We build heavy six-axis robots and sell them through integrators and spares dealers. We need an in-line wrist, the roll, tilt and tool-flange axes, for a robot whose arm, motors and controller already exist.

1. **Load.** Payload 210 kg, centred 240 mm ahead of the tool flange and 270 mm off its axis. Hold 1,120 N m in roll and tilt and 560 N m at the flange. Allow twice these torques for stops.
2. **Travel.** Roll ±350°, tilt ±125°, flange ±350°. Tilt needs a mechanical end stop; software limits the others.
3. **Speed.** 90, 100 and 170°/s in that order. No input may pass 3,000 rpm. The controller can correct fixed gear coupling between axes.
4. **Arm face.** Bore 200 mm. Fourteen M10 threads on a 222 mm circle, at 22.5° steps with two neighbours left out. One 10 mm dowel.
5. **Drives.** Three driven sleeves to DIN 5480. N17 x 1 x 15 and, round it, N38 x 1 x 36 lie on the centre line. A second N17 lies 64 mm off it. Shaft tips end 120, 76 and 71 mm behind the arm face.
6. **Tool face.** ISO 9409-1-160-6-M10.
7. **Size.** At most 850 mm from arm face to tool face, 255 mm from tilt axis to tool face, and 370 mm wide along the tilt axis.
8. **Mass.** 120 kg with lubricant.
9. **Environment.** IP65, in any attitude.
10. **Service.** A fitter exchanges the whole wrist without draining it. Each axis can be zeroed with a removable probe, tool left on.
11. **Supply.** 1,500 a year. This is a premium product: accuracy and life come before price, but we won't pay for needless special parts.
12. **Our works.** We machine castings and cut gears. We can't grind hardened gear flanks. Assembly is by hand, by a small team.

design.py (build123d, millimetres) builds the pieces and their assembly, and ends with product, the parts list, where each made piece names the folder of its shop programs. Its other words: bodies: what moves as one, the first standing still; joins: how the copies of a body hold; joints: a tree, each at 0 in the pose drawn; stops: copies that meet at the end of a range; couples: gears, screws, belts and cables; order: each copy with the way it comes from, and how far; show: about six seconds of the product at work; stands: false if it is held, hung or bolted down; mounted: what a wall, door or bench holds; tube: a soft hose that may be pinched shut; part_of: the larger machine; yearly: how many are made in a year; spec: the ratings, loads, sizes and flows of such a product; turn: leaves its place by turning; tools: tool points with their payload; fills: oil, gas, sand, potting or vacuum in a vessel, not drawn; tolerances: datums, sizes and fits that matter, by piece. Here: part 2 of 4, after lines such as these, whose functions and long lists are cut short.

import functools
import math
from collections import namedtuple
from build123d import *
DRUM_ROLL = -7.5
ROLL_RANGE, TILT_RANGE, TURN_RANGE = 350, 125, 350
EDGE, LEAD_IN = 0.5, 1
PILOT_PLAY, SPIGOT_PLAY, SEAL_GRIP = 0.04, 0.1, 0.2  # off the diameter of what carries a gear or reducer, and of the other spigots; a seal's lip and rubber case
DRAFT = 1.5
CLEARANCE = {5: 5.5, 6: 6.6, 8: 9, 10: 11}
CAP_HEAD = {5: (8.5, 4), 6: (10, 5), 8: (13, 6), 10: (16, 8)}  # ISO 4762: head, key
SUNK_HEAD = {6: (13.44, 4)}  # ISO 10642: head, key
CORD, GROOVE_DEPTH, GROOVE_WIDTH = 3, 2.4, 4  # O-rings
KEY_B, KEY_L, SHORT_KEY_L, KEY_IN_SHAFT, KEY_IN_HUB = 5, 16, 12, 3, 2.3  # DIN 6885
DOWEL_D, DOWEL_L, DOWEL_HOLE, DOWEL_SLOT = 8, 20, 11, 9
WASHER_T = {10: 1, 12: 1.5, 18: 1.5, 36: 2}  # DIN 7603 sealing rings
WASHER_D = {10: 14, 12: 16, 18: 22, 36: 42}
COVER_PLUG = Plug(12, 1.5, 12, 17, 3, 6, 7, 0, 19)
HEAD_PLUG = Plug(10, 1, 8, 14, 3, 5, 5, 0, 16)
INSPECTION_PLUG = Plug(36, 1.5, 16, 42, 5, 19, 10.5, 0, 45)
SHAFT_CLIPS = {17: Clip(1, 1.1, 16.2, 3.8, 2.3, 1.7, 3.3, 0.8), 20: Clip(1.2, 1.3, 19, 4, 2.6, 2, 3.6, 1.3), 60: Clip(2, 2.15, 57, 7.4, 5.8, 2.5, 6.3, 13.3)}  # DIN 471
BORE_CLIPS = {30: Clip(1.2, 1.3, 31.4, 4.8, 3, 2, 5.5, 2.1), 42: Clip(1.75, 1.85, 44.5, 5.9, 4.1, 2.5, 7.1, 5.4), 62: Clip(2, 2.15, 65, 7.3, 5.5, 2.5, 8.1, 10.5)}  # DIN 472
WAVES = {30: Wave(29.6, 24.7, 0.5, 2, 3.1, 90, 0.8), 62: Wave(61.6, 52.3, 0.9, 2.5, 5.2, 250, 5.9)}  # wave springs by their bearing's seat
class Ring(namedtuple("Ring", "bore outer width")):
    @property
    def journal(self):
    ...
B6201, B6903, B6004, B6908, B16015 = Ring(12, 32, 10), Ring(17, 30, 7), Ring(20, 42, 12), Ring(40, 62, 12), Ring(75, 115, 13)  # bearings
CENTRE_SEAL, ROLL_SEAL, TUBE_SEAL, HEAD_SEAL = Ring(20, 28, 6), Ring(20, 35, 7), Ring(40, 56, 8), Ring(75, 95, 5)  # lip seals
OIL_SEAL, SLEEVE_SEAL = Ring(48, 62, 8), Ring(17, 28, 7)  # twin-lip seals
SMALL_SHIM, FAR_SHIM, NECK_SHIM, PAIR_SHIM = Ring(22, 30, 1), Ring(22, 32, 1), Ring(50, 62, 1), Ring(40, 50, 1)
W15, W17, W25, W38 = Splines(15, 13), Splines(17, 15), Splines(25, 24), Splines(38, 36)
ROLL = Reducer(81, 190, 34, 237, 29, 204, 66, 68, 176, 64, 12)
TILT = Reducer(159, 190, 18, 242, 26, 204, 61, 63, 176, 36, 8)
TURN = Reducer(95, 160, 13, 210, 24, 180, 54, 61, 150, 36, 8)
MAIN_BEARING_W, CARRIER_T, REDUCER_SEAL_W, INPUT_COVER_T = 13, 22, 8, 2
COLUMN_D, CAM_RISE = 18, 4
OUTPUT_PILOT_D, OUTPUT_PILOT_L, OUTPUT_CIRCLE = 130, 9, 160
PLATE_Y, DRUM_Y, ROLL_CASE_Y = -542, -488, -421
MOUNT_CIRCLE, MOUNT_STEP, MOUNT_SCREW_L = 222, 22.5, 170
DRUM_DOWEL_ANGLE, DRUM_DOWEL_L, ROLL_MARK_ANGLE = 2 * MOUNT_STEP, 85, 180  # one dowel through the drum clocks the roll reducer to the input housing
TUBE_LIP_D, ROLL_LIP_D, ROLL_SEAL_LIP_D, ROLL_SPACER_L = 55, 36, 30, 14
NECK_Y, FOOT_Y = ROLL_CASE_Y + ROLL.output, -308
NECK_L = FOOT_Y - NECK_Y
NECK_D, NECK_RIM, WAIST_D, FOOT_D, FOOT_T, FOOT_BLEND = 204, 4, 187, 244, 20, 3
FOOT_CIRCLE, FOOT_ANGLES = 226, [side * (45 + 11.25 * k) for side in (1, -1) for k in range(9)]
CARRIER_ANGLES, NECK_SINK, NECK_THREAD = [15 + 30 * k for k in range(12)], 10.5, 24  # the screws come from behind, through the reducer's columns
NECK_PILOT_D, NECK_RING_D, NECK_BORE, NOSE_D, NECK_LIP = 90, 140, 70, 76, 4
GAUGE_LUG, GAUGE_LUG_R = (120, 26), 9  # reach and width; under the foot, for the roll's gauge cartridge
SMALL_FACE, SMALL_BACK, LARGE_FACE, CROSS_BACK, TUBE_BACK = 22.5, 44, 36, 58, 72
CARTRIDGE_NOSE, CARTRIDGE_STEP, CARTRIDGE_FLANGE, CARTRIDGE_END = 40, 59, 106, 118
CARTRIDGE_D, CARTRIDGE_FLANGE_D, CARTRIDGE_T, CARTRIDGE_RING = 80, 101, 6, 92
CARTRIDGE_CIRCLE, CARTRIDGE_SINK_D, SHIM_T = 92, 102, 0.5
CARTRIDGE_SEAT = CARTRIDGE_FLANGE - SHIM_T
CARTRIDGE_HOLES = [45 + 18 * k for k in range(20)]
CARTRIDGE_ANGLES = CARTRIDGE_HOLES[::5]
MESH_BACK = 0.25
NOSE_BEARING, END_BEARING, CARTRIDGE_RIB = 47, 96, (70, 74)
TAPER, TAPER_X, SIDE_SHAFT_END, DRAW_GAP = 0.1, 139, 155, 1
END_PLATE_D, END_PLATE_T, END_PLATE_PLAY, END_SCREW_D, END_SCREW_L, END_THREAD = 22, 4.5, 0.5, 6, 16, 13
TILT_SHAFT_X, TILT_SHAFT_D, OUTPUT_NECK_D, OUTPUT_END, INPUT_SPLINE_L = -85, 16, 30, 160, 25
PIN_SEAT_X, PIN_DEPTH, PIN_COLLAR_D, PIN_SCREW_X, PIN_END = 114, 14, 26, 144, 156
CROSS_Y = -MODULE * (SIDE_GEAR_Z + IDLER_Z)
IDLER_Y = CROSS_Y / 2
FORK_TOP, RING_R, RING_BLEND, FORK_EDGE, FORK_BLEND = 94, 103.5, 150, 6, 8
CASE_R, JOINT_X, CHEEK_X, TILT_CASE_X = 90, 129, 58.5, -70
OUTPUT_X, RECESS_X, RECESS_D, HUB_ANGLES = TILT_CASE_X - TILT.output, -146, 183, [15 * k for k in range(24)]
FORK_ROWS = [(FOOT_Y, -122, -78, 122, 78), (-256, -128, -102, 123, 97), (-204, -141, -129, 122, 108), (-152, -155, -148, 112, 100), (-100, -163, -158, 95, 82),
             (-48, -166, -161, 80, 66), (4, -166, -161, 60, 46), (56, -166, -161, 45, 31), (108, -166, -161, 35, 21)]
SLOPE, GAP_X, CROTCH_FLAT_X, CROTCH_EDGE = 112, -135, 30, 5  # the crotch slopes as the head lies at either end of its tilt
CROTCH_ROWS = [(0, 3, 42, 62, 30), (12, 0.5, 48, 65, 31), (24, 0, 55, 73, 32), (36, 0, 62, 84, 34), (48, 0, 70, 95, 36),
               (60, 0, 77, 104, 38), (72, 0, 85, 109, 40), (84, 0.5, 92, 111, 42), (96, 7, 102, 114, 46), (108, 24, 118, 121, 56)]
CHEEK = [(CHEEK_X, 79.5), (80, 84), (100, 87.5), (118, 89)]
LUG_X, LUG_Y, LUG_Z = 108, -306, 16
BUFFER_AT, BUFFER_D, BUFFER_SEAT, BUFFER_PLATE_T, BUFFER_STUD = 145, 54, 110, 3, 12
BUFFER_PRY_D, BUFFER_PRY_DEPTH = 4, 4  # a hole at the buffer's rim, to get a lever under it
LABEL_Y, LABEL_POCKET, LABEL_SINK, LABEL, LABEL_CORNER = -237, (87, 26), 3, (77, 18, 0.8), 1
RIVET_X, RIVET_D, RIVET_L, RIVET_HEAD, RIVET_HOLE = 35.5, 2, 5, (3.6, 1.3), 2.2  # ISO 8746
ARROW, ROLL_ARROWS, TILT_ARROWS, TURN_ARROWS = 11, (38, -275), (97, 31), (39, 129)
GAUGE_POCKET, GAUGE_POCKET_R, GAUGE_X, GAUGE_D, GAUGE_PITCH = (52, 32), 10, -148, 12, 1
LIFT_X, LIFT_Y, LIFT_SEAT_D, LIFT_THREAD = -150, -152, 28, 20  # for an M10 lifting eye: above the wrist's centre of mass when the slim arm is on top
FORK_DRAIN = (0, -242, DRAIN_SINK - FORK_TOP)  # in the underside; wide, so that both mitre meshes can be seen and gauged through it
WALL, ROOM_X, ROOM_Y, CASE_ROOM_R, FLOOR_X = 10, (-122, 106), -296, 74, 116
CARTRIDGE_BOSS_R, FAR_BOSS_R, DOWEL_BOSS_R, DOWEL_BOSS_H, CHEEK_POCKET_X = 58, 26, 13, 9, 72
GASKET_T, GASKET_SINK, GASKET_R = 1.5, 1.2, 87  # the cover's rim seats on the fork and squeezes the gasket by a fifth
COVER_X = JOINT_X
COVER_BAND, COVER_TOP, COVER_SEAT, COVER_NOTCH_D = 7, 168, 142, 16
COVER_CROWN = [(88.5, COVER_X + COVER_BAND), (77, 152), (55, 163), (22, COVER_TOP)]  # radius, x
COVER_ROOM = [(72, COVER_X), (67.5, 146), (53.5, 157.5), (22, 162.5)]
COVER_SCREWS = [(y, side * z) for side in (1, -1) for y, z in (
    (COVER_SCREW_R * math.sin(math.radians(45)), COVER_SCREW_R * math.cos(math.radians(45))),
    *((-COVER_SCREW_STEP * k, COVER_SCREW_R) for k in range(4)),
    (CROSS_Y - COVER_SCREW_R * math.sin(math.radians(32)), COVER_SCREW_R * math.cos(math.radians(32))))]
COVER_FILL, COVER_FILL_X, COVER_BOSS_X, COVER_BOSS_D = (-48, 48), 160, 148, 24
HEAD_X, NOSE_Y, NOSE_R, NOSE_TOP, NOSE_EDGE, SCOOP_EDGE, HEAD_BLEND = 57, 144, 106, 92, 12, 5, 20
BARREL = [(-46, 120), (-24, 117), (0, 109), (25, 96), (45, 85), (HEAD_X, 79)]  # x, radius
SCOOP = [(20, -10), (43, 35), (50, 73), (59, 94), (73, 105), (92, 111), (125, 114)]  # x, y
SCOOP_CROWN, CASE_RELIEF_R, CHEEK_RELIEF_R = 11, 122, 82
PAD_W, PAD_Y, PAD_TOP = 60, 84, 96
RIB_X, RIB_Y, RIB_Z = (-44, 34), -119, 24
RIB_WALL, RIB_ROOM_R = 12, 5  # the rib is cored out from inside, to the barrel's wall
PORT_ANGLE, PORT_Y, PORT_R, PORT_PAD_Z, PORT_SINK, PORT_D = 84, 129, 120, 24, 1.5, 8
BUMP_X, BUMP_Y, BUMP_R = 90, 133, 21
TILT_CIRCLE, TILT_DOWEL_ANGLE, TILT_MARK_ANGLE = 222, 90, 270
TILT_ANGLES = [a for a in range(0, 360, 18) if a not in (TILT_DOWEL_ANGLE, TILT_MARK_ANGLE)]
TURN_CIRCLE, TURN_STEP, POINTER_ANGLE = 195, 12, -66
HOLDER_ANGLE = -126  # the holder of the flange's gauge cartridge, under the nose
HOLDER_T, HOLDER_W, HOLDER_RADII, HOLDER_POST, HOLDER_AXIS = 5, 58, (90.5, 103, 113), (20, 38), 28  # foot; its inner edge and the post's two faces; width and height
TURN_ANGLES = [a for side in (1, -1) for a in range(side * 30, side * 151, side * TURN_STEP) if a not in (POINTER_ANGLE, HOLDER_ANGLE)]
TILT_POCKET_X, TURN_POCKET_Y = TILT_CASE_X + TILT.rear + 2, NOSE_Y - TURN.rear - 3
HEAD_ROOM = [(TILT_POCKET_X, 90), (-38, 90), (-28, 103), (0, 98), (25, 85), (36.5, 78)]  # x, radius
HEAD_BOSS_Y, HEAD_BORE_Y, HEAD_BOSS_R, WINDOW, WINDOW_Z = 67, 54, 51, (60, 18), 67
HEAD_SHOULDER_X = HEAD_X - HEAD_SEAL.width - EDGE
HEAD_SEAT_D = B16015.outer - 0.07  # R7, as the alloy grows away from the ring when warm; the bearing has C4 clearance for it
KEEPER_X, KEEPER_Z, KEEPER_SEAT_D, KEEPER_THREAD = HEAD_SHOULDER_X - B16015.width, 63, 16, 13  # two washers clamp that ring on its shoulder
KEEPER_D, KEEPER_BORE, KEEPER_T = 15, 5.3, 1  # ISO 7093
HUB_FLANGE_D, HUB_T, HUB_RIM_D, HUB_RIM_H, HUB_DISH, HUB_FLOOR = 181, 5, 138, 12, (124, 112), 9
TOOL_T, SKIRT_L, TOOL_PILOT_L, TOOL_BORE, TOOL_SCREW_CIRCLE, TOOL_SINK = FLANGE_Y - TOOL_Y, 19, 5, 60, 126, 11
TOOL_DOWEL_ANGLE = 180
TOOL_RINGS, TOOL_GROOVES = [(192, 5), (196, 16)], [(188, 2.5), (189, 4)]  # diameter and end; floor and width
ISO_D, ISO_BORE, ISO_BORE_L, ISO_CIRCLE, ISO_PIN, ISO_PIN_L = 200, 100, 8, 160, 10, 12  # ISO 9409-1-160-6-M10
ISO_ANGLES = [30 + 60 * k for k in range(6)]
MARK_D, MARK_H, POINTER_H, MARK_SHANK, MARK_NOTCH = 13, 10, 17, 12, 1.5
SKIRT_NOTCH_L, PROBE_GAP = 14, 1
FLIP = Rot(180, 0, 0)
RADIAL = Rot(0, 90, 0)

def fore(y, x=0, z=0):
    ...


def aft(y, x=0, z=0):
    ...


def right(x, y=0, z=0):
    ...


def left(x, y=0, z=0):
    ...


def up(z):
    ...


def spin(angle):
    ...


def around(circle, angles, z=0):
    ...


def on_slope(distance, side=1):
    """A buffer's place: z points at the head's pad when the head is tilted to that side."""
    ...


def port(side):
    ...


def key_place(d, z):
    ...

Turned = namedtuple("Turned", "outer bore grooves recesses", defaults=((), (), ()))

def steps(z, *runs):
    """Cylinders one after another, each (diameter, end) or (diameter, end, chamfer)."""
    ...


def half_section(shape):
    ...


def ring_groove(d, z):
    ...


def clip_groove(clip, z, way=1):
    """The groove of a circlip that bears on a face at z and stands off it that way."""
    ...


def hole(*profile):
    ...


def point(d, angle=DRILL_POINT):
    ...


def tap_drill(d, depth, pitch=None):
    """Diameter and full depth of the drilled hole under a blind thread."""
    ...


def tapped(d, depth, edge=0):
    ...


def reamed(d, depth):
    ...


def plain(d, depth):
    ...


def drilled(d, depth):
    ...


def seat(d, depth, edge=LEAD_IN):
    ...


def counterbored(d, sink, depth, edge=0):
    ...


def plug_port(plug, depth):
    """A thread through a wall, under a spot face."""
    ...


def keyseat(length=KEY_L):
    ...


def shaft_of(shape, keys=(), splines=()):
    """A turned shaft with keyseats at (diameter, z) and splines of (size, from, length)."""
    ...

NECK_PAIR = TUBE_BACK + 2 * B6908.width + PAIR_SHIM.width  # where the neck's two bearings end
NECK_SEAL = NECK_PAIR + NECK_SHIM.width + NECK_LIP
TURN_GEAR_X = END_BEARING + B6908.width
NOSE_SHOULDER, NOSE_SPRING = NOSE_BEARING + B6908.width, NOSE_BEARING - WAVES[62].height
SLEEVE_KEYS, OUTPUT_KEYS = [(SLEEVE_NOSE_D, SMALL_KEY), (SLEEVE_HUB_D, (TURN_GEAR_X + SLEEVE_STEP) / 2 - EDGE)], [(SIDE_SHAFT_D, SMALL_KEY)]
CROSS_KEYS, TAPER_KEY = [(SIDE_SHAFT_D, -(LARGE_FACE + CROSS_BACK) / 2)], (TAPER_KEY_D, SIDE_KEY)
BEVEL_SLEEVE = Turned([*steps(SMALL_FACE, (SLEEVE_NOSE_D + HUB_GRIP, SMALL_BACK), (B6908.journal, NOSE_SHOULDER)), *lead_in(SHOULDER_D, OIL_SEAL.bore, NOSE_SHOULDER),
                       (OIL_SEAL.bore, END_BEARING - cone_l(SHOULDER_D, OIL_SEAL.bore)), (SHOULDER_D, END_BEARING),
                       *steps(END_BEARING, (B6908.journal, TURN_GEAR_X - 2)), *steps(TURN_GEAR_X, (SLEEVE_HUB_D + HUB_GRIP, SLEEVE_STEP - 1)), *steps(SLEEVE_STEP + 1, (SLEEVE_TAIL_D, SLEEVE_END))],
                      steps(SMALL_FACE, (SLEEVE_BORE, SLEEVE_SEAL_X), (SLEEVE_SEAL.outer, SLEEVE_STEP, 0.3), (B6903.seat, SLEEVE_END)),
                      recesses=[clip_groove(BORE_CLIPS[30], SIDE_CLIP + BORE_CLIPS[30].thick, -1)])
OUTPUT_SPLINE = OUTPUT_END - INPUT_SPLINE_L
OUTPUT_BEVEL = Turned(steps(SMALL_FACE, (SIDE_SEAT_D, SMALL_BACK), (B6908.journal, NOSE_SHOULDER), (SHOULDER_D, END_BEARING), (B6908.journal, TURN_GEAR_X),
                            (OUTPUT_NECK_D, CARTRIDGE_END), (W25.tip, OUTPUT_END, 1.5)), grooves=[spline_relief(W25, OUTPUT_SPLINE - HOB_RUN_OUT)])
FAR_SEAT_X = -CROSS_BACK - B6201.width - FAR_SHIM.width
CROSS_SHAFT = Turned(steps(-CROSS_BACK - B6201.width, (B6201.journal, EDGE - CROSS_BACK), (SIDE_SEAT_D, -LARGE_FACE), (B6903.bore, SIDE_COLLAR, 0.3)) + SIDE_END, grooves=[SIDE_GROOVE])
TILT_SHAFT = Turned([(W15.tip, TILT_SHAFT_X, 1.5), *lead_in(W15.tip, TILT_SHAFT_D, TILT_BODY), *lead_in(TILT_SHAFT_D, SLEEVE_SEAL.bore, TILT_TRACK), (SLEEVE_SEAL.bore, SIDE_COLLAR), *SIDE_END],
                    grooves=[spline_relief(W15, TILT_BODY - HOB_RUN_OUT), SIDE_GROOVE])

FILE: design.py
def make_hollow_bevel_shaft():
    return shaft_of(BEVEL_SLEEVE, SLEEVE_KEYS)


def make_output_bevel_shaft():
    return shaft_of(OUTPUT_BEVEL, OUTPUT_KEYS, [(W25, OUTPUT_SPLINE, INPUT_SPLINE_L)])


def side_shaft(shape, keys=(), splines=()):
    """A shaft that ends in the taper, with the short key's seat and the end screw's thread."""
    with BuildPart() as shaft:
        add(shaft_of(shape, keys, splines))
        with Locations(key_place(*TAPER_KEY)):
            add(keyseat(SHORT_KEY_L), mode=Mode.SUBTRACT)
        with Locations(up(SIDE_SHAFT_END)):
            add(tapped(END_SCREW_D, END_THREAD, EDGE), mode=Mode.SUBTRACT)
    return shaft.part


def make_cross_shaft():
    return side_shaft(CROSS_SHAFT, CROSS_KEYS)


def make_tilt_shaft():
    return side_shaft(TILT_SHAFT, splines=[(W15, TILT_SHAFT_X, INPUT_SPLINE_L)])


CARTRIDGE = Turned(steps(CARTRIDGE_NOSE, (B16015.bore - 0.02, CARTRIDGE_STEP, LEAD_IN), (CARTRIDGE_D - PILOT_PLAY, CARTRIDGE_FLANGE, LEAD_IN), (CARTRIDGE_FLANGE_D, CARTRIDGE_FLANGE + CARTRIDGE_T), (CARTRIDGE_D - 2, CARTRIDGE_END)),
                   steps(CARTRIDGE_NOSE, (B6908.seat, CARTRIDGE_RIB[0]), (TUBE_LIP_D, CARTRIDGE_RIB[1]), (B6908.seat, CARTRIDGE_END)), [ring_groove(CARTRIDGE_D, CARTRIDGE_RING)],
                   [clip_groove(BORE_CLIPS[62], NOSE_SPRING - BORE_CLIPS[62].thick), clip_groove(BORE_CLIPS[62], TURN_GEAR_X + BORE_CLIPS[62].thick, -1)])


def make_bearing_cartridge():
    with BuildPart() as cartridge:
        revolve(half_section(CARTRIDGE), Axis.Z)
        with Locations(*around(CARTRIDGE_CIRCLE, CARTRIDGE_HOLES, CARTRIDGE_FLANGE + CARTRIDGE_T)):
            add(plain(CLEARANCE[5], CARTRIDGE_T), mode=Mode.SUBTRACT)
    return cartridge.part


SHIM_BORE = CARTRIDGE_D + 1


def make_backlash_shim():
    """Cut from sheets of 0.3 to 0.8; one is chosen at assembly, to set the cartridge's own mitre gear at its mounting distance, or in the head MESH_BACK behind it."""
    with BuildPart() as shim:
        with BuildSketch():
            Circle(CARTRIDGE_FLANGE_D / 2)
            Circle(SHIM_BORE / 2, mode=Mode.SUBTRACT)
            with Locations(*around(CARTRIDGE_CIRCLE, CARTRIDGE_HOLES)):
                Circle(CLEARANCE[5] / 2, mode=Mode.SUBTRACT)
        extrude(amount=SHIM_T)
    return shim.part


# ---- Neck ring; z = 0 lies on the roll reducer's output
def on_neck(distance):
    return CROSS_Y - distance - NECK_Y


NECK_SEAT, NECK_CLIP = on_neck(NECK_PAIR + NECK_SHIM.width), on_neck(TUBE_BACK) + WAVES[62].height
NECK_END, NECK_PILOT, NECK_RING_BORE = NECK_CLIP + 5, OUTPUT_PILOT_D - SPIGOT_PLAY, NECK_RING_D + 2 * (GROOVE_WIDTH - CORD)
NECK = Turned([*steps(-OUTPUT_PILOT_L, (NECK_PILOT_D - PILOT_PLAY, 0), (NECK_D, NECK_RIM)), (WAIST_D, NECK_L - FOOT_T - FOOT_BLEND), (WAIST_D + 2 * FOOT_BLEND, NECK_L - FOOT_T),
               *steps(NECK_L - FOOT_T, (FOOT_D, NECK_L), (OUTPUT_PILOT_D - PILOT_PLAY, NECK_L + OUTPUT_PILOT_L), (NOSE_D, NECK_END))],
              steps(-OUTPUT_PILOT_L, (NECK_BORE, on_neck(NECK_SEAL + OIL_SEAL.width + 2)), (OIL_SEAL.outer, on_neck(NECK_SEAL), LEAD_IN), (TUBE_LIP_D, NECK_SEAT), (B6908.seat, NECK_END)),
              [ring_groove(OUTPUT_PILOT_D, NECK_L + OUTPUT_PILOT_L / 2)], [clip_groove(BORE_CLIPS[62], NECK_CLIP + BORE_CLIPS[62].thick, -1)])
ROLL_GAUGE, = around(MOUNT_CIRCLE, [ROLL_MARK_ANGLE + DRUM_ROLL], NECK_L)


def make_neck_ring():
    with BuildPart() as neck:
        revolve(half_section(NECK), Axis.Z)
        with BuildSketch(Plane.XY.offset(NECK_L)) as flats:
            with GridLocations(2 * FORK_TOP + 40, 0, 2, 1):
                Rectangle(40, FOOT_D)
            with Locations((0, ROLL_GAUGE.position.Y)):
                Rectangle(*GAUGE_LUG, align=(Align.MAX, Align.CENTER), mode=Mode.SUBTRACT)
            fillet(flats.vertices().filter_by(lambda v: abs(v.X + FORK_TOP) < 0.01 and abs(v.Y) < FORK_TOP), GAUGE_LUG_R)
        extrude(amount=-FOOT_T - FOOT_BLEND, mode=Mode.SUBTRACT)
        with BuildSketch():  # O-ring groove, outside the screws
            Circle(NECK_RING_D / 2 + GROOVE_WIDTH)
            Circle(NECK_RING_D / 2, mode=Mode.SUBTRACT)
        extrude(amount=GROOVE_DEPTH, mode=Mode.SUBTRACT)
        with Locations(*around(FOOT_CIRCLE, FOOT_ANGLES, NECK_L)):
            add(plain(CLEARANCE[10], FOOT_T), mode=Mode.SUBTRACT)
        with Locations(*[p * FLIP for p in around(column_circle(ROLL), CARRIER_ANGLES)]):
            add(tapped(10, NECK_THREAD), mode=Mode.SUBTRACT)
        with Locations(*around(OUTPUT_CIRCLE, [0], NECK_L)):
            add(seat(DOWEL_D, NECK_L, EDGE), mode=Mode.SUBTRACT)
        with Locations(ROLL_GAUGE):
            add(plain(GAUGE_D, FOOT_T), mode=Mode.SUBTRACT)
    return neck.part


# ---- Fork, in wrist coordinates
def side_arc(y, wide, top):
    """One side of the fork's section: an arc that leaves the parting with its draft."""
    run, lean = abs(wide - top), math.radians(DRAFT)
    radius = (run**2 + FORK_TOP**2) / (2 * (run * math.cos(lean) - FORK_TOP * math.sin(lean)))
    at = lambda z: Vector(wide - math.copysign(radius * math.cos(lean) - math.sqrt(radius**2 - (z + radius * math.sin(lean)) ** 2), wide), y, z)
    return Edge.make_three_point_arc(at(0), at(RING_R / 2), at(RING_R + 4.5))


def fork_section(y, slim, slim_top, covered, covered_top):
    a, b = side_arc(y, slim, slim_top), side_arc(y, covered, covered_top)
    return Face(Wire([a, Edge.make_line(a @ 1, b @ 1), b, Edge.make_line(b @ 0, a @ 0)]))


def slope_y(z, distance):
    tilt = math.radians(TILT_RANGE)
    return -(distance - z * math.cos(tilt)) / math.sin(tilt)


def crotch_section(z, rounding, corner, thick, reach):
    back, slim, front = slope_y(z, SLOPE) - rounding, GAP_X - z * math.tan(math.radians(DRAFT)), 130
    at = lambda x, y: Vector(x, y, z)
    return Face(Wire([Edge.make_line(at(slim, front), at(slim, back + corner)),
                      Edge.make_bezier(at(slim, back + corner), at(slim, back + 0.45 * corner), at(slim + 0.45 * corner, back), at(slim + corner, back)),
                      Edge.make_line(at(slim + corner, back), at(CROTCH_FLAT_X, back)),
                      Edge.make_bezier(at(CROTCH_FLAT_X, back), at(thick - 0.15 * (thick - CROTCH_FLAT_X), back), at(thick, back + 0.4 * reach), at(thick, back + reach)),
                      Edge.make_line(at(thick, back + reach), at(thick, front)), Edge.make_line(at(thick, front), at(slim, front))]))


def oval(x, radius):
    """The outline of the gear case at x."""
    with BuildSketch(Plane.YZ.offset(x)) as outline:
        with Locations((IDLER_Y, 0)):
            SlotCenterToCenter(-CROSS_Y, 2 * radius)
    return outline.sketch


def arrow():
    """A cast direction arrow that points along x and stands 1 high."""
    with BuildPart() as mark:
        with BuildSketch(Plane.XY.offset(-1.5)):
            RegularPolygon(ARROW + 3, 3)
        extrude(amount=2.5, taper=35)
    return mark.part


@functools.cache
def fork_skin():
    with BuildPart() as half:
        loft([fork_section(*row) for row in FORK_ROWS])
        with BuildSketch(Plane.YZ) as side:
            Circle(RING_R)
            Rectangle(10 - FOOT_Y, 2 * FORK_TOP, align=(Align.MAX, Align.CENTER))
            fillet(side.vertices().filter_by_position(Axis.X, -RING_R, 0), RING_BLEND)
        extrude(amount=200, both=True, mode=Mode.INTERSECT)
        fillet([e for e in half.edges().filter_by(GeomType.BSPLINE) if (e @ 0.5).Z > 5 and (e @ 0.5).Y > FOOT_Y + 1], FORK_EDGE)
        with BuildSketch(Plane.YZ.offset(40)):  # gear case
            with Locations((IDLER_Y, 0)):
                SlotCenterToCenter(-CROSS_Y, 2 * CASE_R)
            Rectangle(-2 * FOOT_Y, RING_R, align=(Align.MAX, Align.MIN), mode=Mode.INTERSECT)
        extrude(amount=JOINT_X - 20)
        on_case = lambda p: p.X > 45 and p.Z > 1 and p.Y < -1 and abs(math.hypot(min(p.Y - CROSS_Y, 0), p.Z) - CASE_R) < 0.01
        fillet([e for e in half.edges().filter_by(GeomType.BSPLINE) if on_case(e @ 0.5)], FORK_BLEND)
        crotch = loft([crotch_section(*row) for row in CROTCH_ROWS], mode=Mode.SUBTRACT)
        fillet([e for e in half.edges() if (e @ 0.5).Z > CASE_R - 1 and crotch.shell().distance_to(e @ 0.5) < 0.01], CROTCH_EDGE)
        with BuildSketch():  # lug behind the gear case
            with Locations((LUG_X, LUG_Y)):
                Rectangle(30, 30, align=Align.MIN)
        extrude(amount=LUG_Z, taper=4 * DRAFT)
        split(bisect_by=Plane.YZ.offset(JOINT_X), keep=Keep.BOTTOM)
        with Locations(*[spin(90 - 90 * side) * Pos(ROLL_ARROWS[0], side * ROLL_ARROWS[1], FORK_TOP) for side in (1, -1)]):
            add(arrow())
        with Locations(on_slope(BUFFER_SEAT)):
            Cone(BUFFER_D / 2 + 11, BUFFER_D / 2 + 1, 6, align=(Align.CENTER, Align.CENTER, Align.MAX))
    with BuildPart() as skin:
        add(half.part)
        mirror(about=Plane.XY)
        with BuildSketch(Plane.XY.offset(FORK_TOP)):
            with Locations((0, LABEL_Y)):
                RectangleRounded(*LABEL_POCKET, 3)
        extrude(amount=-LABEL_SINK, taper=10, mode=Mode.SUBTRACT)
        with BuildSketch():  # boss round the tilt axis
            with BuildLine():
                Spline(*CHEEK)
                Polyline(CHEEK[-1], (CHEEK[-1][0], CASE_R), (JOINT_X, CASE_R), (JOINT_X, 0), (CHEEK_X, 0), CHEEK[0])
            make_face()
        revolve(axis=Axis.X)
        with Locations(*[Rot(turn + side * TILT_ARROWS[1], 0, 0) * Pos(TILT_ARROWS[0], 0, CHEEK[2][1] - 0.5) * Rot(0, -9, 0) * spin(-90 * side) for side in (1, -1) for turn in (0, 180)]):
            add(arrow())
        with BuildPart() as pad:  # for the tilt reducer; its chamfer is cast, as no cutter reaches it
            with BuildSketch(Plane.YZ.offset(OUTPUT_X)):
                Circle(RING_R - 0.5)
            extrude(amount=-10)
            chamfer(pad.edges().group_by(Axis.X)[-1], LEAD_IN)
    return skin.part


def cone_x(x0, r0, x1, r1, y=0):
    return right(x0, y) * Solid.make_cone(r0, r1, x1 - x0)


@functools.cache
def fork_rooms():
    """The cored rooms: the root round the mitre gears, and the gear case."""
    top, inner = FORK_TOP - WALL - 2, SLOPE + WALL
    with BuildPart() as root:
        with BuildSketch(Plane.YZ.offset(ROOM_X[0])) as side:
            Polygon((ROOM_Y, -top), (slope_y(top, inner), -top), (slope_y(0, inner), 0), (slope_y(top, inner), top), (ROOM_Y, top), align=None)
            fillet(side.vertices().filter_by_position(Axis.X, ROOM_Y + 1, 0), 12)
        extrude(amount=ROOM_X[1] - ROOM_X[0])
        with BuildSketch():
            Polygon((0, ROOM_Y), (88, ROOM_Y), (97, ROOM_Y + 12), (124, CROSS_Y), (124, -140), (0, -140), align=None)
        revolve(axis=Axis.Y, mode=Mode.INTERSECT)
        with BuildSketch():  # the wall follows the crotch into the slim arm
            Polygon((ROOM_X[0] - 1, -188), (-50, -140), (ROOM_X[0] - 1, -140), align=None)
        extrude(amount=top + 1, both=True, mode=Mode.SUBTRACT)
        add(cone_x(CARTRIDGE_STEP + 1, CARTRIDGE_BOSS_R - 6, ROOM_X[1] + 1, CARTRIDGE_BOSS_R, CROSS_Y), mode=Mode.SUBTRACT)
        add(cone_x(ROOM_X[0] - 5, FAR_BOSS_R + 4, 3 - CROSS_BACK, FAR_BOSS_R - 2, CROSS_Y), mode=Mode.SUBTRACT)
        add(cone_x(-CROSS_BACK - 1, B6201.outer / 2 - 1, 4 - CROSS_BACK, B6201.outer / 2 + 4, CROSS_Y))  # a funnel leads the far bearing into its seat
        with Locations(*[on_slope(BUFFER_SEAT, side) for side in (1, -1)]):
            Cone(11, 15, 23, align=(Align.CENTER, Align.CENTER, Align.MAX), mode=Mode.SUBTRACT)
        with Locations(fore(ROOM_Y - 1, z=OUTPUT_CIRCLE / 2)):  # closes the dowel's hole off from the oil
            Cone(DOWEL_BOSS_R, DOWEL_BOSS_R - 3, DOWEL_BOSS_H, align=(Align.CENTER, Align.CENTER, Align.MIN), mode=Mode.SUBTRACT)
    with BuildPart() as case:
        extrude(oval(FLOOR_X, CASE_ROOM_R), JOINT_X + 10 - FLOOR_X)
        fillet(case.faces().sort_by(Axis.X)[0].edges(), 3)
        with BuildSketch() as ring:  # round the tilt cartridge
            Polygon((CHEEK_POCKET_X, CARTRIDGE_BOSS_R - 6), (FLOOR_X + 4, CARTRIDGE_BOSS_R), (FLOOR_X + 4, CASE_ROOM_R - 1), (CHEEK_POCKET_X, CASE_ROOM_R - 4), align=None)
            fillet(ring.vertices().group_by(Axis.X)[0], 5)
        revolve(axis=Axis.X)
    return root.part, case.part


CARTRIDGE_YS = (CROSS_Y, 0)
FOOT_BORE_L = ROOM_Y - FOOT_Y
FOOT_THREAD, COVER_THREAD, CARTRIDGE_THREAD, PIN_THREAD, BUFFER_THREAD = 22.5, 13.5, 11.5, 12, BUFFER_STUD + 2
FORK_PORT, PIN_FLOOR_X = Pos(FORK_DRAIN) * FLIP, PIN_SEAT_X - PIN_DEPTH - 1
GAUGE_Y = -TILT_CIRCLE / 2
RIVETS = [Pos(side * RIVET_X, LABEL_Y, FORK_TOP - LABEL_SINK) for side in (1, -1)]
BUFFER_PRIES = [on_slope(BUFFER_SEAT, side) * Pos(0, -side * (BUFFER_D / 2 - 1), 0) for side in (1, -1)]


class Mount(namedtuple("Mount", "axis back angles")):
    """A cartridge's place: its axis from the middle of the mesh, how far it stands back, and its screws."""

    @property
    def seat(self):
        return CARTRIDGE_SEAT + self.back


FORK_MOUNTS = [Mount(right(0, CROSS_Y), 0, CARTRIDGE_ANGLES), Mount(right(0), MESH_BACK, CARTRIDGE_HOLES)]
HEAD_MOUNT = Mount(fore(0), MESH_BACK, CARTRIDGE_ANGLES)


def cartridge_seat(mount, top, depth):
    """Counterbore, bore and threads for a cartridge."""
    with BuildPart() as tool:
        with Locations((0, 0, top)):
            add(plain(CARTRIDGE_SINK_D, top - mount.seat))
        with Locations((0, 0, mount.seat)):
            add(seat(CARTRIDGE_D, mount.seat - depth))
        with Locations(*around(CARTRIDGE_CIRCLE, mount.angles, mount.seat)):
            add(tapped(5, CARTRIDGE_THREAD))
    return mount.axis * tool.part


def make_fork():
    with BuildPart() as fork:
        add(fork_skin())
        add(fork_rooms(), mode=Mode.SUBTRACT)
        with Locations(aft(FOOT_Y)):
            add(seat(OUTPUT_PILOT_D, FOOT_BORE_L), mode=Mode.SUBTRACT)
            with Locations(*around(FOOT_CIRCLE, FOOT_ANGLES)):
                add(tapped(10, FOOT_THREAD), mode=Mode.SUBTRACT)
            with Locations(*around(OUTPUT_CIRCLE, [0])):
                add(reamed(DOWEL_D, DOWEL_HOLE), mode=Mode.SUBTRACT)
        add([cartridge_seat(mount, JOINT_X, CHEEK_X - 1) for mount in FORK_MOUNTS], mode=Mode.SUBTRACT)
        with Locations(right(0, CROSS_Y)):
            add(plain(B6201.seat, -FAR_SEAT_X), mode=Mode.SUBTRACT)
        with Locations(right(FLOOR_X, IDLER_Y)):
            add(plain(PIN_COLLAR_D + 4, FLOOR_X - PIN_SEAT_X), mode=Mode.SUBTRACT)
        with Locations(right(PIN_SEAT_X, IDLER_Y)):
            add(seat(B6004.bore, PIN_SEAT_X - PIN_FLOOR_X, EDGE), mode=Mode.SUBTRACT)
        with Locations(right(PIN_FLOOR_X, IDLER_Y)):
            add(tapped(6, PIN_THREAD), mode=Mode.SUBTRACT)
        with Locations(*[right(JOINT_X, y, z) for y, z in COVER_SCREWS]):
            add(tapped(6, COVER_THREAD), mode=Mode.SUBTRACT)
        with Locations(left(RECESS_X - 25)):
            add(plain(RECESS_D, 25), mode=Mode.SUBTRACT)
        with Locations(left(RECESS_X)):
            add(seat(OUTPUT_PILOT_D, OUTPUT_X - RECESS_X), mode=Mode.SUBTRACT)
            with Locations(*around(OUTPUT_CIRCLE, HUB_ANGLES)):
                add(plain(CLEARANCE[10], OUTPUT_X - RECESS_X), mode=Mode.SUBTRACT)
        with BuildSketch(Plane(left(GAUGE_X, GAUGE_Y))):
            RectangleRounded(*GAUGE_POCKET, GAUGE_POCKET_R)
        extrude(amount=25, mode=Mode.SUBTRACT)
        with Locations(left(GAUGE_X, GAUGE_Y)):
            add(plain(GAUGE_D, 25), mode=Mode.SUBTRACT)
        with Locations(left(LIFT_X, LIFT_Y)):
            add(FLIP * plain(LIFT_SEAT_D, 15), mode=Mode.SUBTRACT)
            add(tapped(10, LIFT_THREAD), mode=Mode.SUBTRACT)
        with Locations(FORK_PORT):
            add(plug_port(INSPECTION_PLUG, 15), mode=Mode.SUBTRACT)
        with Locations(*[on_slope(BUFFER_SEAT, side) for side in (1, -1)]):
            add(tapped(8, BUFFER_THREAD), mode=Mode.SUBTRACT)
        with Locations(*BUFFER_PRIES):
            add(drilled(BUFFER_PRY_D, BUFFER_PRY_DEPTH), mode=Mode.SUBTRACT)
        with Locations(*RIVETS):
            add(drilled(RIVET_D, RIVET_L), mode=Mode.SUBTRACT)
    return fork.part


# ---- Cover and gasket; z = 0 is the sealing face, x points up, and the origin lies on the tilt axis
def on_cover(y, z, x=COVER_X):
    return Pos(z, -y, x - COVER_X)


def dome(points, band=0):
    """An oval dome over the gear case through (radius, x)."""
    rim = [(r, x - COVER_X) for r, x in points]
    with BuildSketch(Plane.XZ) as half:
        with BuildLine():
            Spline(*rim, tangents=((-0.15, 1), (-1, 0)))
            Polyline(rim[-1], (0, rim[-1][1]), (0, 0), *([(CASE_R, 0), (CASE_R - 0.3, band)] if band else []), rim[0])
        make_face()
    with BuildPart() as body:
        revolve(half.sketch, Axis.Z, -180)
        extrude([half.sketch.face(), half.sketch.face().mirror(Plane.YZ)], -IDLER_Y, dir=(0, 1, 0))
        mirror(about=Plane.XZ.offset(IDLER_Y))
    return body.part


@functools.cache
def cover_casting():
    with BuildPart() as cover:
        add(dome(COVER_CROWN, COVER_BAND))
        add(cover_room(), mode=Mode.SUBTRACT)
    return cover.part


@functools.cache
def cover_room():
    with BuildPart() as room:
        add(dome(COVER_ROOM))
        with Locations(on_cover(*COVER_FILL, COVER_BOSS_X)):
            Cone(COVER_BOSS_D / 2 - 1, COVER_BOSS_D / 2 + 1, 20, align=(Align.CENTER, Align.CENTER, Align.MIN), mode=Mode.SUBTRACT)
    return room.part


def make_side_cover():
    with BuildPart() as cover:
        add(cover_casting())
        with BuildSketch():
            with Locations(on_cover(IDLER_Y, 0)):
                SlotCenterToCenter(-CROSS_Y, 2 * (GASKET_R + EDGE), rotation=90)
        extrude(amount=GASKET_SINK, mode=Mode.SUBTRACT)
        with Locations(*[on_cover(y, z, COVER_TOP) for y, z in COVER_SCREWS]):
            add(plain(COVER_NOTCH_D, COVER_TOP - COVER_SEAT), mode=Mode.SUBTRACT)
            add(plain(CLEARANCE[6], COVER_TOP - COVER_X), mode=Mode.SUBTRACT)
        with Locations(on_cover(*COVER_FILL, COVER_FILL_X)):
            add(plug_port(COVER_PLUG, 20), mode=Mode.SUBTRACT)
    return cover.part


def make_cover_gasket():
    with BuildPart() as gasket:
        with BuildSketch():
            with Locations(on_cover(IDLER_Y, 0)):
                SlotCenterToCenter(-CROSS_Y, 2 * GASKET_R, rotation=90)
                SlotCenterToCenter(-CROSS_Y, 2 * CASE_ROOM_R, rotation=90, mode=Mode.SUBTRACT)
            with Locations(*[on_cover(y, z) for y, z in COVER_SCREWS]):
                Circle(CLEARANCE[6] / 2, mode=Mode.SUBTRACT)
        extrude(amount=GASKET_T)
    return gasket.part


def make_type_plate():
    with BuildPart() as plate:
        with BuildSketch():
            RectangleRounded(*LABEL[:2], LABEL_CORNER)
            with GridLocations(2 * RIVET_X, 0, 2, 1):
                Circle(RIVET_HOLE / 2, mode=Mode.SUBTRACT)
        extrude(amount=LABEL[2])
    return plate.part


HUB_REACH = OUTPUT_X - RECESS_X + OUTPUT_PILOT_L

HUB = Turned(steps(-HUB_REACH, (NECK_PILOT, 0), (HUB_FLANGE_D, HUB_T), (HUB_RIM_D, HUB_RIM_H, LEAD_IN)),
             [(0, -HUB_REACH), (0, HUB_FLOOR - HUB_REACH), *steps(HUB_FLOOR - HUB_REACH, (HUB_DISH[1], 2, LEAD_IN), (HUB_DISH[0], HUB_RIM_H, LEAD_IN))],
             [ring_groove(OUTPUT_PILOT_D, OUTPUT_PILOT_L / 2 - HUB_REACH)])


def make_hub():
    with BuildPart() as hub:
        revolve(half_section(HUB), Axis.Z)
        with Locations(*around(OUTPUT_CIRCLE, HUB_ANGLES, HUB_T)):
            add(plain(CLEARANCE[10], HUB_T), mode=Mode.SUBTRACT)
    return hub.part


# ---- Head, in wrist coordinates
def scoop_section(z):
    """The hollow in the nose that passes the covered arm."""
    back = SCOOP_CROWN * (z / 99) ** 2 + 2 * abs(z) / 99
    curve = Edge.make_spline([Vector(x - back, y + 0.3 * back, z) for x, y in SCOOP], parameters=[0, 50, 89, 112, 130, 150, 183])
    return Face(Wire([curve, *Wire.make_polygon([curve @ 1, Vector(140, SCOOP[0][1], z), curve @ 0], close=False).edges()]))


def port_pad():
    """The cast pad for an oil port on the slim side of the nose, from the parting up."""
    lean = math.radians(90 - PORT_ANGLE)
    out = PORT_R / math.cos(lean)
    with BuildPart() as pad:
        with BuildSketch(Plane.XZ.offset(-NOSE_Y)):
            Polygon((-90, 0), (-90, 2 * PORT_PAD_Z - 10), (PORT_PAD_Z * math.tan(lean) - out, PORT_PAD_Z), (-out, 0), align=None)
        extrude(amount=2 * (NOSE_Y - PORT_Y) + 2, dir=(0, -1, 0))
    return pad.part


@functools.cache
def head_body():
    """Barrel and nose as they are cast, before the faces for the tilt reducer and the covered arm are cut."""
    with BuildPart() as nose:
        with BuildSketch(Plane.XZ.offset(-NOSE_Y)) as face:
            Circle(NOSE_R)
            Rectangle(3 * NOSE_R, 2 * NOSE_TOP, mode=Mode.INTERSECT)
            fillet(face.vertices().filter_by(lambda v: abs(v.Y) > 1), NOSE_EDGE)
        extrude(amount=NOSE_Y)
        loft([scoop_section(z) for z in range(-99, 100, 33)], mode=Mode.SUBTRACT)
        fillet([e for e in nose.edges().filter_by(GeomType.BSPLINE) if (e @ 0.5).Y > 1], SCOOP_EDGE)
    with BuildPart() as barrel:
        with BuildSketch():  # drawn on the rear side, and long at both ends
            with BuildLine():
                curve = Spline(*[(x, -r) for x, r in BARREL], tangents=((1, 0), (1, 0.5)))
                Polyline(curve @ 1, curve @ 1 + (10, 5), (HEAD_X + 10, 0), (-135, 0), (-135, -BARREL[0][1]), curve @ 0)
            make_face()
        revolve(axis=Axis.X)
    with BuildPart() as head:
        add(barrel.part)
        add(nose.part)
        near = lambda part, edge: min(f.distance_to(edge @ 0.5) for f in part.faces()) < 0.01
        fillet([e for e in head.edges() if e.length > 0.5 and near(nose.part, e) and near(barrel.part, e)], HEAD_BLEND)
        with BuildPart(mode=Mode.PRIVATE) as half:
            with BuildSketch(Plane.XY.offset(NOSE_TOP - 1)):  # the pad that meets the buffer
                with Locations((0, NOSE_Y)):
                    SlotOverall(2 * (NOSE_Y - PAD_Y + 2), PAD_W + 4, rotation=90)
            extrude(amount=PAD_TOP - NOSE_TOP + 1, taper=25)
            split(bisect_by=Plane.XZ.offset(-NOSE_Y))
        with BuildPart(mode=Mode.PRIVATE) as rib:
            with BuildSketch():
                with Locations((RIB_X[0], RIB_Y)):
                    Rectangle(RIB_X[1] - RIB_X[0], 60, align=Align.MIN)
            extrude(amount=RIB_Z, taper=3 * DRAFT)
        marks = [spin(90 - 90 * side) * Pos(TURN_ARROWS[0], side * TURN_ARROWS[1], NOSE_TOP) * arrow().scale(0.8) for side in (1, -1)]
        for feature in (half.part, rib.part, port_pad(), *marks):
            add([feature, feature.mirror(Plane.XY)])
        with BuildPart():  # the round boss on the covered side
            with Locations((BUMP_X, BUMP_Y, 0)):
                Sphere(BUMP_R, rotation=(0, 0, 180))
            split(bisect_by=Plane.XZ.offset(-NOSE_Y))
    return head.part


@functools.cache
def head_room():
    """The cored room of the head, with the hollow of the rear rib and two windows to the flange reducer."""
    with BuildPart() as hollow:
        with BuildSketch():
            with Locations((RIB_X[0] + RIB_WALL, RIB_Y + RIB_WALL)):
                Rectangle(RIB_X[1] - RIB_X[0] - 2 * RIB_WALL, 50, align=Align.MIN)
        extrude(amount=RIB_Z - RIB_WALL, both=True)
        fillet(hollow.edges(), RIB_ROOM_R)
    with BuildPart() as room:
        with BuildSketch() as section:
            Polygon((HEAD_ROOM[0][0], 0), (HEAD_ROOM[-1][0], 0), *reversed(HEAD_ROOM), align=None)
            fillet(section.vertices().filter_by(lambda v: v.X > TILT_POCKET_X and v.Y > 0), 8)
        revolve(axis=Axis.X)
        add(hollow.part)
        with Locations(fore(HEAD_BOSS_Y)):
            Cone(HEAD_BOSS_R - 3, HEAD_BOSS_R + 3, 60, align=(Align.CENTER, Align.CENTER, Align.MIN), mode=Mode.SUBTRACT)
        with BuildSketch(Plane.XZ.offset(-TURN_POCKET_Y)):
            with GridLocations(0, 2 * WINDOW_Z, 1, 2):
                SlotOverall(*WINDOW)
        extrude(amount=TURN_POCKET_Y - 30)
    return room.part


TILT_THREAD, TURN_THREAD, PORT_THREAD, PORT_DEPTH = 21.5, 18, 9, 52
KEEPERS = [left(KEEPER_X, 0, side * KEEPER_Z) for side in (1, -1)]


def make_head():
    with BuildPart() as head:
        add(head_body())
        with Locations(left(TILT_CASE_X) * FLIP):
            add(plain(2 * CASE_RELIEF_R, 70), mode=Mode.SUBTRACT)
        with Locations(right(HEAD_X) * FLIP):
            add(plain(2 * CHEEK_RELIEF_R, 20), mode=Mode.SUBTRACT)
        add(head_room(), mode=Mode.SUBTRACT)
        with Locations(left(TILT_CASE_X)):
            add(seat(TILT.pilot_d, TILT_POCKET_X - TILT_CASE_X), mode=Mode.SUBTRACT)
            with Locations(*around(TILT_CIRCLE, TILT_ANGLES)):
                add(tapped(10, TILT_THREAD), mode=Mode.SUBTRACT)
            with Locations(*around(TILT_CIRCLE, [TILT_DOWEL_ANGLE])):
                add(reamed(DOWEL_D, DOWEL_L / 2), mode=Mode.SUBTRACT)
        with Locations(left(HEAD_ROOM[-1][0])):
            add(seat(HEAD_SEAT_D, HEAD_SHOULDER_X - HEAD_ROOM[-1][0], EDGE), mode=Mode.SUBTRACT)
        with Locations(*KEEPERS):
            add(FLIP * plain(KEEPER_SEAT_D, 5), mode=Mode.SUBTRACT)
            add(tapped(5, KEEPER_THREAD), mode=Mode.SUBTRACT)
        with Locations(right(HEAD_X)):
            add(seat(HEAD_SEAL.outer, HEAD_X - HEAD_SHOULDER_X, EDGE), mode=Mode.SUBTRACT)
        with Locations(fore(NOSE_Y)):
            add(seat(TURN.pilot_d, NOSE_Y - TURN_POCKET_Y), mode=Mode.SUBTRACT)
            with Locations(*around(TURN_CIRCLE, TURN_ANGLES)):
                add(tapped(8, TURN_THREAD), mode=Mode.SUBTRACT)
            with Locations(*around(TURN_CIRCLE, [POINTER_ANGLE])):
                add(reamed(DOWEL_D, DOWEL_L / 2), mode=Mode.SUBTRACT)
        add(cartridge_seat(HEAD_MOUNT, TURN_POCKET_Y, HEAD_BORE_Y), mode=Mode.SUBTRACT)
        with Locations(port(1), port(-1)):
            add(FLIP * plain(HEAD_PLUG.seat, 2 * PORT_SINK), mode=Mode.SUBTRACT)
            core, deep = tap_drill(HEAD_PLUG.d, PORT_THREAD, HEAD_PLUG.pitch)
            add(hole((HEAD_PLUG.d / 2, 0), (HEAD_PLUG.d / 2, PORT_THREAD), (core / 2, PORT_THREAD), (core / 2, deep), (PORT_D / 2, deep + point(core - PORT_D)),
                     (PORT_D / 2, PORT_DEPTH), (0, PORT_DEPTH + point(PORT_D))), mode=Mode.SUBTRACT)
    return head.part


TOOL_FLANGE = Turned([(TOOL_RINGS[0][0], -SKIRT_L, 2), *steps(-SKIRT_L, *TOOL_RINGS, (ISO_D, TOOL_T, LEAD_IN))[1:]],
                     steps(-SKIRT_L, (TURN.barrel_d + 2, -TOOL_PILOT_L), (TURN.carrier_d, 0), (TOOL_BORE, TOOL_T - ISO_BORE_L), (ISO_BORE, TOOL_T, LEAD_IN)),
                     [(floor, end - width, end) for (_, end), (floor, width) in zip(TOOL_RINGS, TOOL_GROOVES)])
ISO_THREAD = 18
SKIRT_NOTCHES = [spin(angle) * Pos(TOOL_RINGS[0][0] / 2, 0, -SKIRT_L) * RADIAL for angle in (HOLDER_ANGLE, POINTER_ANGLE)]  # for the probe, and for the eye


def v_notch(start, end):
    """A notch along x under z = 0, with the round end that a pointed cutter leaves."""
    with BuildPart() as notch:
        with BuildSketch(Plane.XY.offset(1)):
            with Locations(((start + end) / 2, 0)):
                SlotCenterToCenter(end - start, 2 * (MARK_NOTCH + 1))
        extrude(amount=-MARK_NOTCH - 0.95, taper=45)
    return notch.part


def make_tool_flange():
    with BuildPart() as flange:
        revolve(half_section(TOOL_FLANGE), Axis.Z)
        with Locations(*around(TOOL_SCREW_CIRCLE, CARRIER_ANGLES, TOOL_T)):
            add(counterbored(10, TOOL_SINK, TOOL_T, EDGE), mode=Mode.SUBTRACT)
        with Locations(around(TOOL_SCREW_CIRCLE, [TOOL_DOWEL_ANGLE])[0] * FLIP):
            add(reamed(DOWEL_D, DOWEL_L / 2), mode=Mode.SUBTRACT)
        with Locations(*around(ISO_CIRCLE, ISO_ANGLES, TOOL_T)):
            add(tapped(10, ISO_THREAD, EDGE), mode=Mode.SUBTRACT)
        with Locations(*around(ISO_CIRCLE, [0], TOOL_T)):
            add(reamed(ISO_PIN, ISO_PIN_L), mode=Mode.SUBTRACT)
        with Locations(*SKIRT_NOTCHES):
            add(v_notch(-SKIRT_NOTCH_L, 5), mode=Mode.SUBTRACT)
    return flange.part


def mark_shape(height):
    return Turned(steps(-MARK_SHANK, (DOWEL_D + 0.03, 0), (MARK_D, height)))


def notched_pin(height):
    with BuildPart() as pin:
        revolve(half_section(mark_shape(height)), Axis.Z)
        with BuildSketch(Plane.YZ):
            Polygon((0, height - MARK_NOTCH), (MARK_NOTCH + 1, height + 1), (-MARK_NOTCH - 1, height + 1), align=None)
        extrude(amount=MARK_D, both=True, mode=Mode.SUBTRACT)
    return pin.part


def make_zero_notch():
    """The pin whose notch the zeroing probe feels through the gauge cartridge of the roll or the tilt."""
    return notched_pin(MARK_H)


def make_zero_pointer():
    """The flange is brought near its zero by eye, notch to notch, before the probe is used."""
    return notched_pin(POINTER_H)


HOLDER_SCREWS, HOLDER_GAUGE = around(TURN_CIRCLE, [-TURN_STEP, TURN_STEP], HOLDER_T), Pos(HOLDER_RADII[2], 0, HOLDER_AXIS) * RADIAL
HOLDER_DOWEL, = around(TURN_CIRCLE, [0], HOLDER_T)
HOLDER_EDGE_X = TURN_CIRCLE / 2 - 11


def make_gauge_holder():
    """Holds the flange's gauge cartridge over the notch in the skirt; the origin lies on the flange's axis, on the reducer's flange."""
    inner, front, back = HOLDER_RADII
    with BuildPart() as holder:
        with BuildSketch():
            with Locations((back, 0)):
                Rectangle(back - HOLDER_EDGE_X, HOLDER_W, align=(Align.MAX, Align.CENTER))
            Circle(inner, mode=Mode.SUBTRACT)
        extrude(amount=HOLDER_T)
        with Locations((back, 0, 0)):
            Box(back - front, *HOLDER_POST, align=(Align.MAX, Align.CENTER, Align.MIN))
        with Locations(*HOLDER_SCREWS):
            add(plain(CLEARANCE[8], HOLDER_T), mode=Mode.SUBTRACT)
        with Locations(HOLDER_DOWEL):
            add(plain(DOWEL_D, HOLDER_T), mode=Mode.SUBTRACT)
        with Locations(HOLDER_GAUGE):
            add(plain(GAUGE_D, back - front), mode=Mode.SUBTRACT)
    return holder.part


# ---- Bought parts
def turned(shape):
    with BuildPart() as part:
        revolve(half_section(shape), Axis.Z)
    return part.part


@functools.cache
def make_screw(d, length):
    head, key = CAP_HEAD[d]
    with BuildPart() as screw:
        revolve(half_section(Turned([(d, -length, 0.6), (d, 0), (head, 0, 0), (head, d, d / 10)])), Axis.Z)
        with BuildSketch(Plane.XY.offset(d)):
            RegularPolygon(key / 2, 6, major_radius=False)
        extrude(amount=-0.55 * d, mode=Mode.SUBTRACT)
    return screw.part


@functools.cache
def make_sunk_screw(d, length):
    head, key = SUNK_HEAD[d]
    with BuildPart() as screw:
        revolve(half_section(Turned([(d, -length, 0.6), (d, (d - head) / 2), (head, 0)])), Axis.Z)
        with BuildSketch():
            RegularPolygon(key / 2, 6, major_radius=False)
        extrude(amount=-0.44 * d, mode=Mode.SUBTRACT)
    return screw.part


@functools.cache
def make_dowel(d, length):
    return turned(Turned(steps(0, (d, length, 0.8))))


@functools.cache
def make_key(length):
    with BuildPart() as key:
        with BuildSketch():
            SlotOverall(length, KEY_B)
        extrude(amount=KEY_B)
        chamfer(key.faces().sort_by(Axis.Z)[0].edges() + key.faces().sort_by(Axis.Z)[-1].edges(), 0.3)
    return key.part


@functools.cache
def make_plug(plug):
    neck = plug.d - 1.6 * plug.pitch
    with BuildPart() as part:
        revolve(half_section(Turned(steps(-plug.length, (plug.d, -1.5 * plug.pitch), (neck, 0), (plug.collar, plug.thick, 0.3)))), Axis.Z)
        with BuildSketch(Plane.XY.offset(plug.thick)):
            RegularPolygon(plug.key / 2, 6, major_radius=False)
        extrude(amount=plug.head or -plug.socket, mode=Mode.ADD if plug.head else Mode.SUBTRACT)
    return part.part


@functools.cache
def make_sealing_ring(d):
    return turned(Turned(steps(0, (WASHER_D[d], WASHER_T[d], 0)), steps(0, (d + 0.2, WASHER_T[d], 0))))


@functools.cache
def make_o_ring(bore):
    with BuildPart() as ring:
        Torus((bore + CORD) / 2, CORD / 2)
    return ring.part


def ring_bore(d):
    """The stock O-ring for the groove of a spigot."""
    return math.floor(d - 2 * GROOVE_DEPTH)


def ring_for(d):
    return make_o_ring(ring_bore(d))


def make_keeper_washer():
    return turned(Turned(steps(0, (KEEPER_D, KEEPER_T, 0)), steps(0, (KEEPER_BORE, KEEPER_T, 0))))


@functools.cache
def make_lip_seal(size, oversize=SEAL_GRIP):
    """The air side lies on z = 0."""
    r, h, w = size.bore / 2, (size.outer + oversize - size.bore) / 2, size.width
    case = [(0.93, 0), (1, 0.1), (1, 0.9), (0.93, 1), (0.76, 1), (0.72, 0.95), (0.72, 0.28)]
    lip = [(0.3, 0.28), (0.25, 0.42), (0.4, 0.62), (0.36, 0.88), (0.23, 0.95), (-SEAL_GRIP / w, 0.72), (0.2, 0.28), (0.22, 0)]
    with BuildPart() as seal:
        with BuildSketch(Plane.XZ):
            Polygon(*[(r + a * h, b * w) for a, b in case], *[(r + a * w, b * w) for a, b in lip], align=None)
        revolve(axis=Axis.Z)
    return seal.part


@functools.cache
def make_twin_seal(size):
    """Two sprung lips, back to back in one case: each holds the oil on its own side."""
    r, h, w = size.bore / 2, (size.outer + SEAL_GRIP - size.bore) / 2, size.width
    half = [(1, 0.42), (0.93, 0.5), (0.74, 0.5), (0.72, 0.1), (0.36, 0.1), (0.4, 0.4), (0.18, 0.47), (-SEAL_GRIP / h, 0.3)]
    with BuildPart() as seal:
        with BuildSketch(Plane.XZ):
            Polygon(*[(r + a * h, (0.5 + b) * w) for a, b in (*half, (0.2, 0), *[(a, -b) for a, b in reversed(half)])], align=None)
        revolve(axis=Axis.Z)
    return seal.part


@functools.cache
def make_shim_ring(size):
    return turned(Turned(steps(0, (size.outer - 0.2, size.width, 0)), steps(0, (size.bore + 0.1, size.width, 0))))


@functools.cache
def make_wave_spring(d):
    """Three waves, at the working height."""
    size, turns = WAVES[d], [math.radians(10 * k) for k in range(36)]
    rise = (size.height - size.thick) / 2
    edges = [Edge.make_spline([(e / 2 * math.cos(a), e / 2 * math.sin(a), rise + rise * math.cos(3 * a)) for a in turns], periodic=True) for e in (size.bore, size.outer)]
    with BuildPart() as spring:
        extrude(Face.make_surface_from_curves(*edges), amount=size.thick, dir=(0, 0, 1))
    return spring.part


def make_plate_rivet():
    """Its grooves, which grip the hole, are left off."""
    d, high = RIVET_HEAD
    with BuildPart() as rivet:
        with BuildSketch(Plane.XZ):
            with BuildLine():
                Polyline((0, high), (0, -RIVET_L), (RIVET_D / 2, -RIVET_L), (RIVET_D / 2, 0), (d / 2, 0))
                TangentArc((0, high), (d / 2, 0), tangent=(1, 0))
            make_face()
        revolve(axis=Axis.Z)
    return rivet.part


def ball_track(size):
    return (size.bore + size.outer) / 4, min(0.27 * (size.outer - size.bore), 0.7 * size.width), 0.3 * (size.outer - size.bore)


def with_raceway(ring, size, fill):
    """A bearing's balls go with its tight ring, and fill that share of their circle; the other ring has the groove."""
    middle, ball, _ = ball_track(size)
    with BuildPart() as part:
        add(ring)
        with Locations((0, 0, size.width / 2)):
            if fill:
                with PolarLocations(middle, int(fill * 2 * math.pi * middle / ball)):
                    Sphere(ball / 2, rotation=(0, 0, 180))
            else:
                Torus(middle, ball / 2 + 0.03, mode=Mode.SUBTRACT)
    return part.part


@functools.cache
def make_outer_ring(size, fill=0, sealed=False):
    wall = ball_track(size)[2]
    with BuildPart() as ring:
        add(turned(Turned(steps(0, (size.outer, size.width)), steps(0, (size.outer - wall, size.width, 0)))))
        for z in (0.3, size.width - 0.9) if sealed else ():
            add(turned(Turned(steps(z, (size.outer - wall, z + 0.6, 0)), steps(z, (size.bore + wall + 0.2, z + 0.6, 0)))))
    return with_raceway(ring.part, size, fill)


@functools.cache
def make_inner_ring(size, fill=0):
    return with_raceway(turned(Turned(steps(0, (size.bore + ball_track(size)[2], size.width, 0)), steps(0, (size.bore, size.width)))), size, fill)


@functools.cache
def make_shaft_circlip(d):
    clip = SHAFT_CLIPS[d]
    inner, across = clip.groove / 2, clip.gap / 2 + clip.hole
    with BuildPart() as ring:
        with BuildSketch():
            with Locations((0, 0.2 * clip.back)):
                Circle(inner + 0.8 * clip.back)
            with Locations((-across, -0.6 * inner), (across, -0.6 * inner)):
                Rectangle(2 * clip.hole, inner + clip.lug, align=(Align.CENTER, Align.MAX))
            Circle(inner + clip.lug, mode=Mode.INTERSECT)
            Circle(inner, mode=Mode.SUBTRACT)
            Rectangle(clip.gap, inner + 2 * clip.lug, align=(Align.CENTER, Align.MAX), mode=Mode.SUBTRACT)
            with Locations(*[(side * across, -math.sqrt((inner + clip.lug - clip.hole) ** 2 - across**2)) for side in (1, -1)]):
                Circle(clip.hole / 2, mode=Mode.SUBTRACT)
        extrude(amount=clip.thick)
    return ring.part


@functools.cache
def make_bore_circlip(d):
    clip = BORE_CLIPS[d]
    outer, across = clip.groove / 2, clip.gap / 2 + clip.hole
    with BuildPart() as ring:
        with BuildSketch():
            Circle(outer + clip.back)
            with Locations((0, -0.2 * clip.back)):
                Circle(outer - 0.8 * clip.back, mode=Mode.SUBTRACT)
            with Locations((0, -outer)):
                Rectangle(clip.gap + 4 * clip.hole, 2 * clip.lug)
            Circle(outer, mode=Mode.INTERSECT)
            Rectangle(clip.gap, 2 * outer, align=(Align.CENTER, Align.MAX), mode=Mode.SUBTRACT)
            with Locations(*[(side * across, clip.lug - outer - clip.hole) for side in (1, -1)]):
                Circle(clip.hole / 2, mode=Mode.SUBTRACT)
        extrude(amount=clip.thick)
    return ring.part


def make_buffer_plate():
    return turned(Turned(steps(-BUFFER_STUD, (8, 0), (BUFFER_D, BUFFER_PLATE_T, 0))))


def make_buffer_pad():
    return turned(Turned([(BUFFER_D, BUFFER_PLATE_T, 0), (BUFFER_D, BUFFER_SEAT - PAD_TOP, LEAD_IN)]))


GAUGE_THREAD_L, GAUGE_CAP_H = 12, 11
# from the cartridge's seat to just short of its notch
GAUGE_REACH = {"Roll": FOOT_Y - ROLL_CASE_Y - ROLL.flange - MARK_H - PROBE_GAP, "Tilt": TILT_CASE_X - TILT.flange - MARK_H - PROBE_GAP - GAUGE_X,
               "Flange": HOLDER_RADII[2] - TOOL_RINGS[0][0] / 2 - PROBE_GAP}


def make_gauge_cartridge(axis):
    reach = GAUGE_REACH[axis]
    guide = [(4, 10 - reach, 1.5), (GAUGE_D - 2, -GAUGE_THREAD_L)] if reach > 2 * GAUGE_THREAD_L else [(4, -GAUGE_THREAD_L, 1.5)]
    with BuildPart() as gauge:
        revolve(half_section(Turned(steps(-reach, *guide, (GAUGE_D, 0), (22, GAUGE_CAP_H, 2)))), Axis.Z)
        with BuildSketch(Plane.XY.offset(GAUGE_CAP_H)):
            RegularPolygon(3, 6, major_radius=False)
        extrude(amount=-4, mode=Mode.SUBTRACT)
    return gauge.part


# The reducers' ring pins and lobes are left off and their cams drawn true
def main_bearing(unit):
    return Ring(unit.pilot_d - 46, unit.pilot_d - 16, MAIN_BEARING_W)


def reducer_seal(unit):
    return Ring(unit.carrier_d, unit.carrier_d + 16, REDUCER_SEAL_W)


def main_bearing_zs(unit):
    return INPUT_COVER_T + 1 - unit.rear, unit.output - CARRIER_T - MAIN_BEARING_W


def disc_room(unit):
    rear, front = main_bearing_zs(unit)
    return rear + MAIN_BEARING_W, front


def disc_zs(unit):
    low, high = disc_room(unit)
    return low, (low + high) / 2


def column_circle(unit):
    return main_bearing(unit).bore - COLUMN_D - 10


def columns(unit):
    return PolarLocations(column_circle(unit) / 2, unit.columns, CARRIER_ANGLES[0])
